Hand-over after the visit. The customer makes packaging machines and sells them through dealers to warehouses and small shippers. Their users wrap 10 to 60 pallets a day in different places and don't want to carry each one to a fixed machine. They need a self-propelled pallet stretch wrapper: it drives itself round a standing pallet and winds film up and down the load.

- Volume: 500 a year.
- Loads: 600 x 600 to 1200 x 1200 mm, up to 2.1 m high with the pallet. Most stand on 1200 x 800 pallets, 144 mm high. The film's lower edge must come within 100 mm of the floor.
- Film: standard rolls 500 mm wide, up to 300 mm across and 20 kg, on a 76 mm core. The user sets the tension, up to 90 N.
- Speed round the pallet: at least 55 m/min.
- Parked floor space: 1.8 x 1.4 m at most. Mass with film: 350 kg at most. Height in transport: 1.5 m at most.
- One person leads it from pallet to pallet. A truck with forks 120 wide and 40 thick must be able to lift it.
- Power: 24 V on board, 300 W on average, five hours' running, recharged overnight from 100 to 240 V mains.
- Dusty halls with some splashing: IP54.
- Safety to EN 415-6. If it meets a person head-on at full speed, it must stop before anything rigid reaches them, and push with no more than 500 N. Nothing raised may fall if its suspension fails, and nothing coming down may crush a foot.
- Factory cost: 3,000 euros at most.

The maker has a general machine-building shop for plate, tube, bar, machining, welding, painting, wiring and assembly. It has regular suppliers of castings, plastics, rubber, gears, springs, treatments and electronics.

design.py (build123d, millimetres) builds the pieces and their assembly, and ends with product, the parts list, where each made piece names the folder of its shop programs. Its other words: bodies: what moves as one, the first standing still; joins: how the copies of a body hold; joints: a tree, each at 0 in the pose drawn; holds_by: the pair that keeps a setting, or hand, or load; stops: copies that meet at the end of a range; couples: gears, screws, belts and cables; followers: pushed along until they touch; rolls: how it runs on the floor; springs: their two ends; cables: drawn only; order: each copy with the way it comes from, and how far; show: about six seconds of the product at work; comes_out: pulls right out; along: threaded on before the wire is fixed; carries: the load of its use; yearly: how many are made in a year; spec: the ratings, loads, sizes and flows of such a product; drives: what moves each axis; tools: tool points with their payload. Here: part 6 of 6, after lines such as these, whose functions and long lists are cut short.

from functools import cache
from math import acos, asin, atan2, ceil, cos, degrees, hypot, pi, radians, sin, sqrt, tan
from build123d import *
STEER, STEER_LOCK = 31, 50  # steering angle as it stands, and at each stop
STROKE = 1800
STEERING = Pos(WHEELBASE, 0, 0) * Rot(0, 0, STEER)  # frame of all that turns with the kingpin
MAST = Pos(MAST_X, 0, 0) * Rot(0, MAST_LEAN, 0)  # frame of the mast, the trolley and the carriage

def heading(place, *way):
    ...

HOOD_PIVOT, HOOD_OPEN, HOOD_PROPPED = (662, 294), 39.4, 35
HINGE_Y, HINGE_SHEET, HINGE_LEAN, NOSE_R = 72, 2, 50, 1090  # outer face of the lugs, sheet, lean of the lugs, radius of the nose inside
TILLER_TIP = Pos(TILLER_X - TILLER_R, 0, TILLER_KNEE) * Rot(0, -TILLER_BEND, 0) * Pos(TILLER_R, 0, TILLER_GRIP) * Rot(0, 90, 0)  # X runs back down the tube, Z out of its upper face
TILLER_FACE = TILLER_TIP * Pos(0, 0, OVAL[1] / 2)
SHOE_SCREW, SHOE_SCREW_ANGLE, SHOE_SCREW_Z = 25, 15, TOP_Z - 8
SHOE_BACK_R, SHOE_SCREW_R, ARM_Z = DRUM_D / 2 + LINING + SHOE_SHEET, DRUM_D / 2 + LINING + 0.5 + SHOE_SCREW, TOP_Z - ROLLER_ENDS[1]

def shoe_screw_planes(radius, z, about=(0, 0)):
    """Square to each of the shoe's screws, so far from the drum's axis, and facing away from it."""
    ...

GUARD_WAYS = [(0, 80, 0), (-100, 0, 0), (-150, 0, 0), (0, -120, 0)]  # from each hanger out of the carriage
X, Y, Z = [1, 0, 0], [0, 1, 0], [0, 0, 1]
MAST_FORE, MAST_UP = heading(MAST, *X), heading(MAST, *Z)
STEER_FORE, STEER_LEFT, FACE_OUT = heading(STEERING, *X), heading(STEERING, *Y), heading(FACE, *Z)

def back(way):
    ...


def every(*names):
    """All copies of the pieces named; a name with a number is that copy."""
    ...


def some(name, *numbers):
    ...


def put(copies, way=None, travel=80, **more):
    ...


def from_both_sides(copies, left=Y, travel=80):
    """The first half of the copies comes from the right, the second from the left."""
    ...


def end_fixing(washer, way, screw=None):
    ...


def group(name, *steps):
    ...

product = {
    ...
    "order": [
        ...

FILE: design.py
        group("lined shoe", put("Brake shoe"), put("Brake lining", Y)),
        group("brake shoe", put("Brake arm"), put("@lined shoe", Y), *[put(f"Shoe screw, thread lock-{k}", heading(MAST, *seat.z_dir), 40) for k, seat in enumerate(shoe_screw_planes(SHOE_SCREW_R, SHOE_SCREW_Z), 1)]),
        group("roll carrier", put("Cone tube"), *from_both_sides(["Lower cone-1", "Upper cone-1"], MAST_UP)),
        group(
            "carriage",
            put("Carriage back"),
            put("Carriage base", back(MAST_FORE)),
            put("Carriage top", MAST_UP),
            put("Knob lug", back(MAST_UP)),
            put("Small grommet-2", back(MAST_FORE), 20),
            put("@brake roller", Y, 120),
            put("@idler 1", back(MAST_FORE)),
            put("@idler 2", back(MAST_FORE)),
            put("Roll spindle", MAST_UP),
            put(every("Shaft screw-1", "Shaft screw-2", "Idler screw-1", "Idler screw-2"), back(MAST_UP)),
            put(every("Shaft screw-3", "Idler screw-3", "Idler screw-4"), MAST_UP),
            put("@roll carrier", MAST_UP, 420),
            *end_fixing(9, MAST_UP, 8),
            put("Selector cam", back(MAST_UP)),
            put("@brake shoe", path=[[0, -6, 0], heading(MAST, 0, 0, -60), [0, -120, 0]]),
            put("Roller bush-5", back(MAST_UP)),
            put("Roller screw, thread lock-5", back(MAST_UP)),
            put("Carriage guard", back(MAST_UP)),
            *[put(f"Guard bush-{k}", path=[heading(MAST, 0, 0, 40), heading(MAST, *way)]) for k, way in enumerate(GUARD_WAYS, 1)],
            *[put([f"Guard switch-{k}", f"Guard switch plunger-{k}"], MAST_UP) for k in (1, 2, 3)],
            put("Guard screw", back(MAST_UP)),
            *[put(f"Guard nut-{k}", path=[heading(MAST, 0, 0, 40), heading(MAST, *way)]) for k, way in enumerate(GUARD_WAYS, 1)],
            put("Spring seat nut, thread lock", back(MAST_UP), 100),
            put("Brake spring", back(MAST_UP), 100),
            put("Head cover", MAST_UP, 120),
            put("Brake knob", back(Y)),
            put(every("Selector lever", "Photocell", "Head cover screw", "Small grommet-3"), MAST_UP),
            put("Selector screw, nylon patch", back(MAST_FORE), 40),
            put("Photocell screw", MAST_UP),
        ),
        put("@carriage", back(MAST_FORE)),
        put("Carriage lock washer", back(MAST_FORE), 40),
        put("Carriage screw", back(MAST_FORE), 40),
        # Batteries, hood, tiller and film
        put("Clamp rod", Z, 300),
        put("Battery", Z, 300),
        put("Battery clamp", Z),
        put("Clamp nut", Z),
        put("Hood stay", Y),
        put("Pivot bush-3", Y),
        put("Stay bolt", Y),
        put("Stay nut", back(Y), 20),
        group("hood", put("Hood"), put("Hood bracket", back(Z), 120), put("Hood hinge", back(X), 60), put(["Right nose insert-1", "Left nose insert-1"], X)),
        put("@hood", heading(Rot(0, HINGE_LEAN, 0), *Z), 900, turn={"at": [HOOD_PIVOT[0], 0, HOOD_PIVOT[1]], "axis": Y, "angle": HINGE_LEAN}),
        group("tiller", put("Tiller tube"), put(some("Crush sleeve", 1, 2, 3), STEER_FORE), *from_both_sides(some("Grip loop", 2, 1), STEER_LEFT), put("Drive button", heading(STEERING * TILLER_FACE, *Z)), put("Tube plug-1", heading(STEERING * TILLER_TIP, -1, 0, 0))),
        put("@tiller", Z, 140),
        put("Tiller bolt", STEER_FORE),
        put("Tiller nut", back(STEER_FORE), 16),
        put(every("Film core", "Stretch film"), MAST_UP, 520),
    ],
    "show": [
        {"move": {"tiller": 40, "steering": -STEER}, "seconds": 0.8},
        {"move": {"tiller": 0}, "seconds": 0.5},
        {"light": True, "move": {"traction": 300, "lift": STROKE, "right front wheel": 450, "left front wheel": 450, "feeler wheel": -290, "film roll": 500, "brake roller": -1125}, "seconds": 2.3},
        {"move": {"traction": 600, "lift": 0, "right front wheel": 900, "left front wheel": 900, "feeler wheel": -580, "film roll": 1000, "brake roller": -2250}, "seconds": 2.3},
        {"move": {"steering": STEER_LOCK - STEER}, "seconds": 0.7},
    ],
    "carries": [{"on": ["Lower cone-1"], "newtons": 200}],
    "spec": {"grams": 301500, "size": [None, None, 2596], "volts": 24, "watts": 300, "ip": 54, "run_hours": 5, "work": [{"drive": "lift", "by": "motor", "out": "lift", "travel": STROKE, "newtons": 200, "rated": 700}]},
}
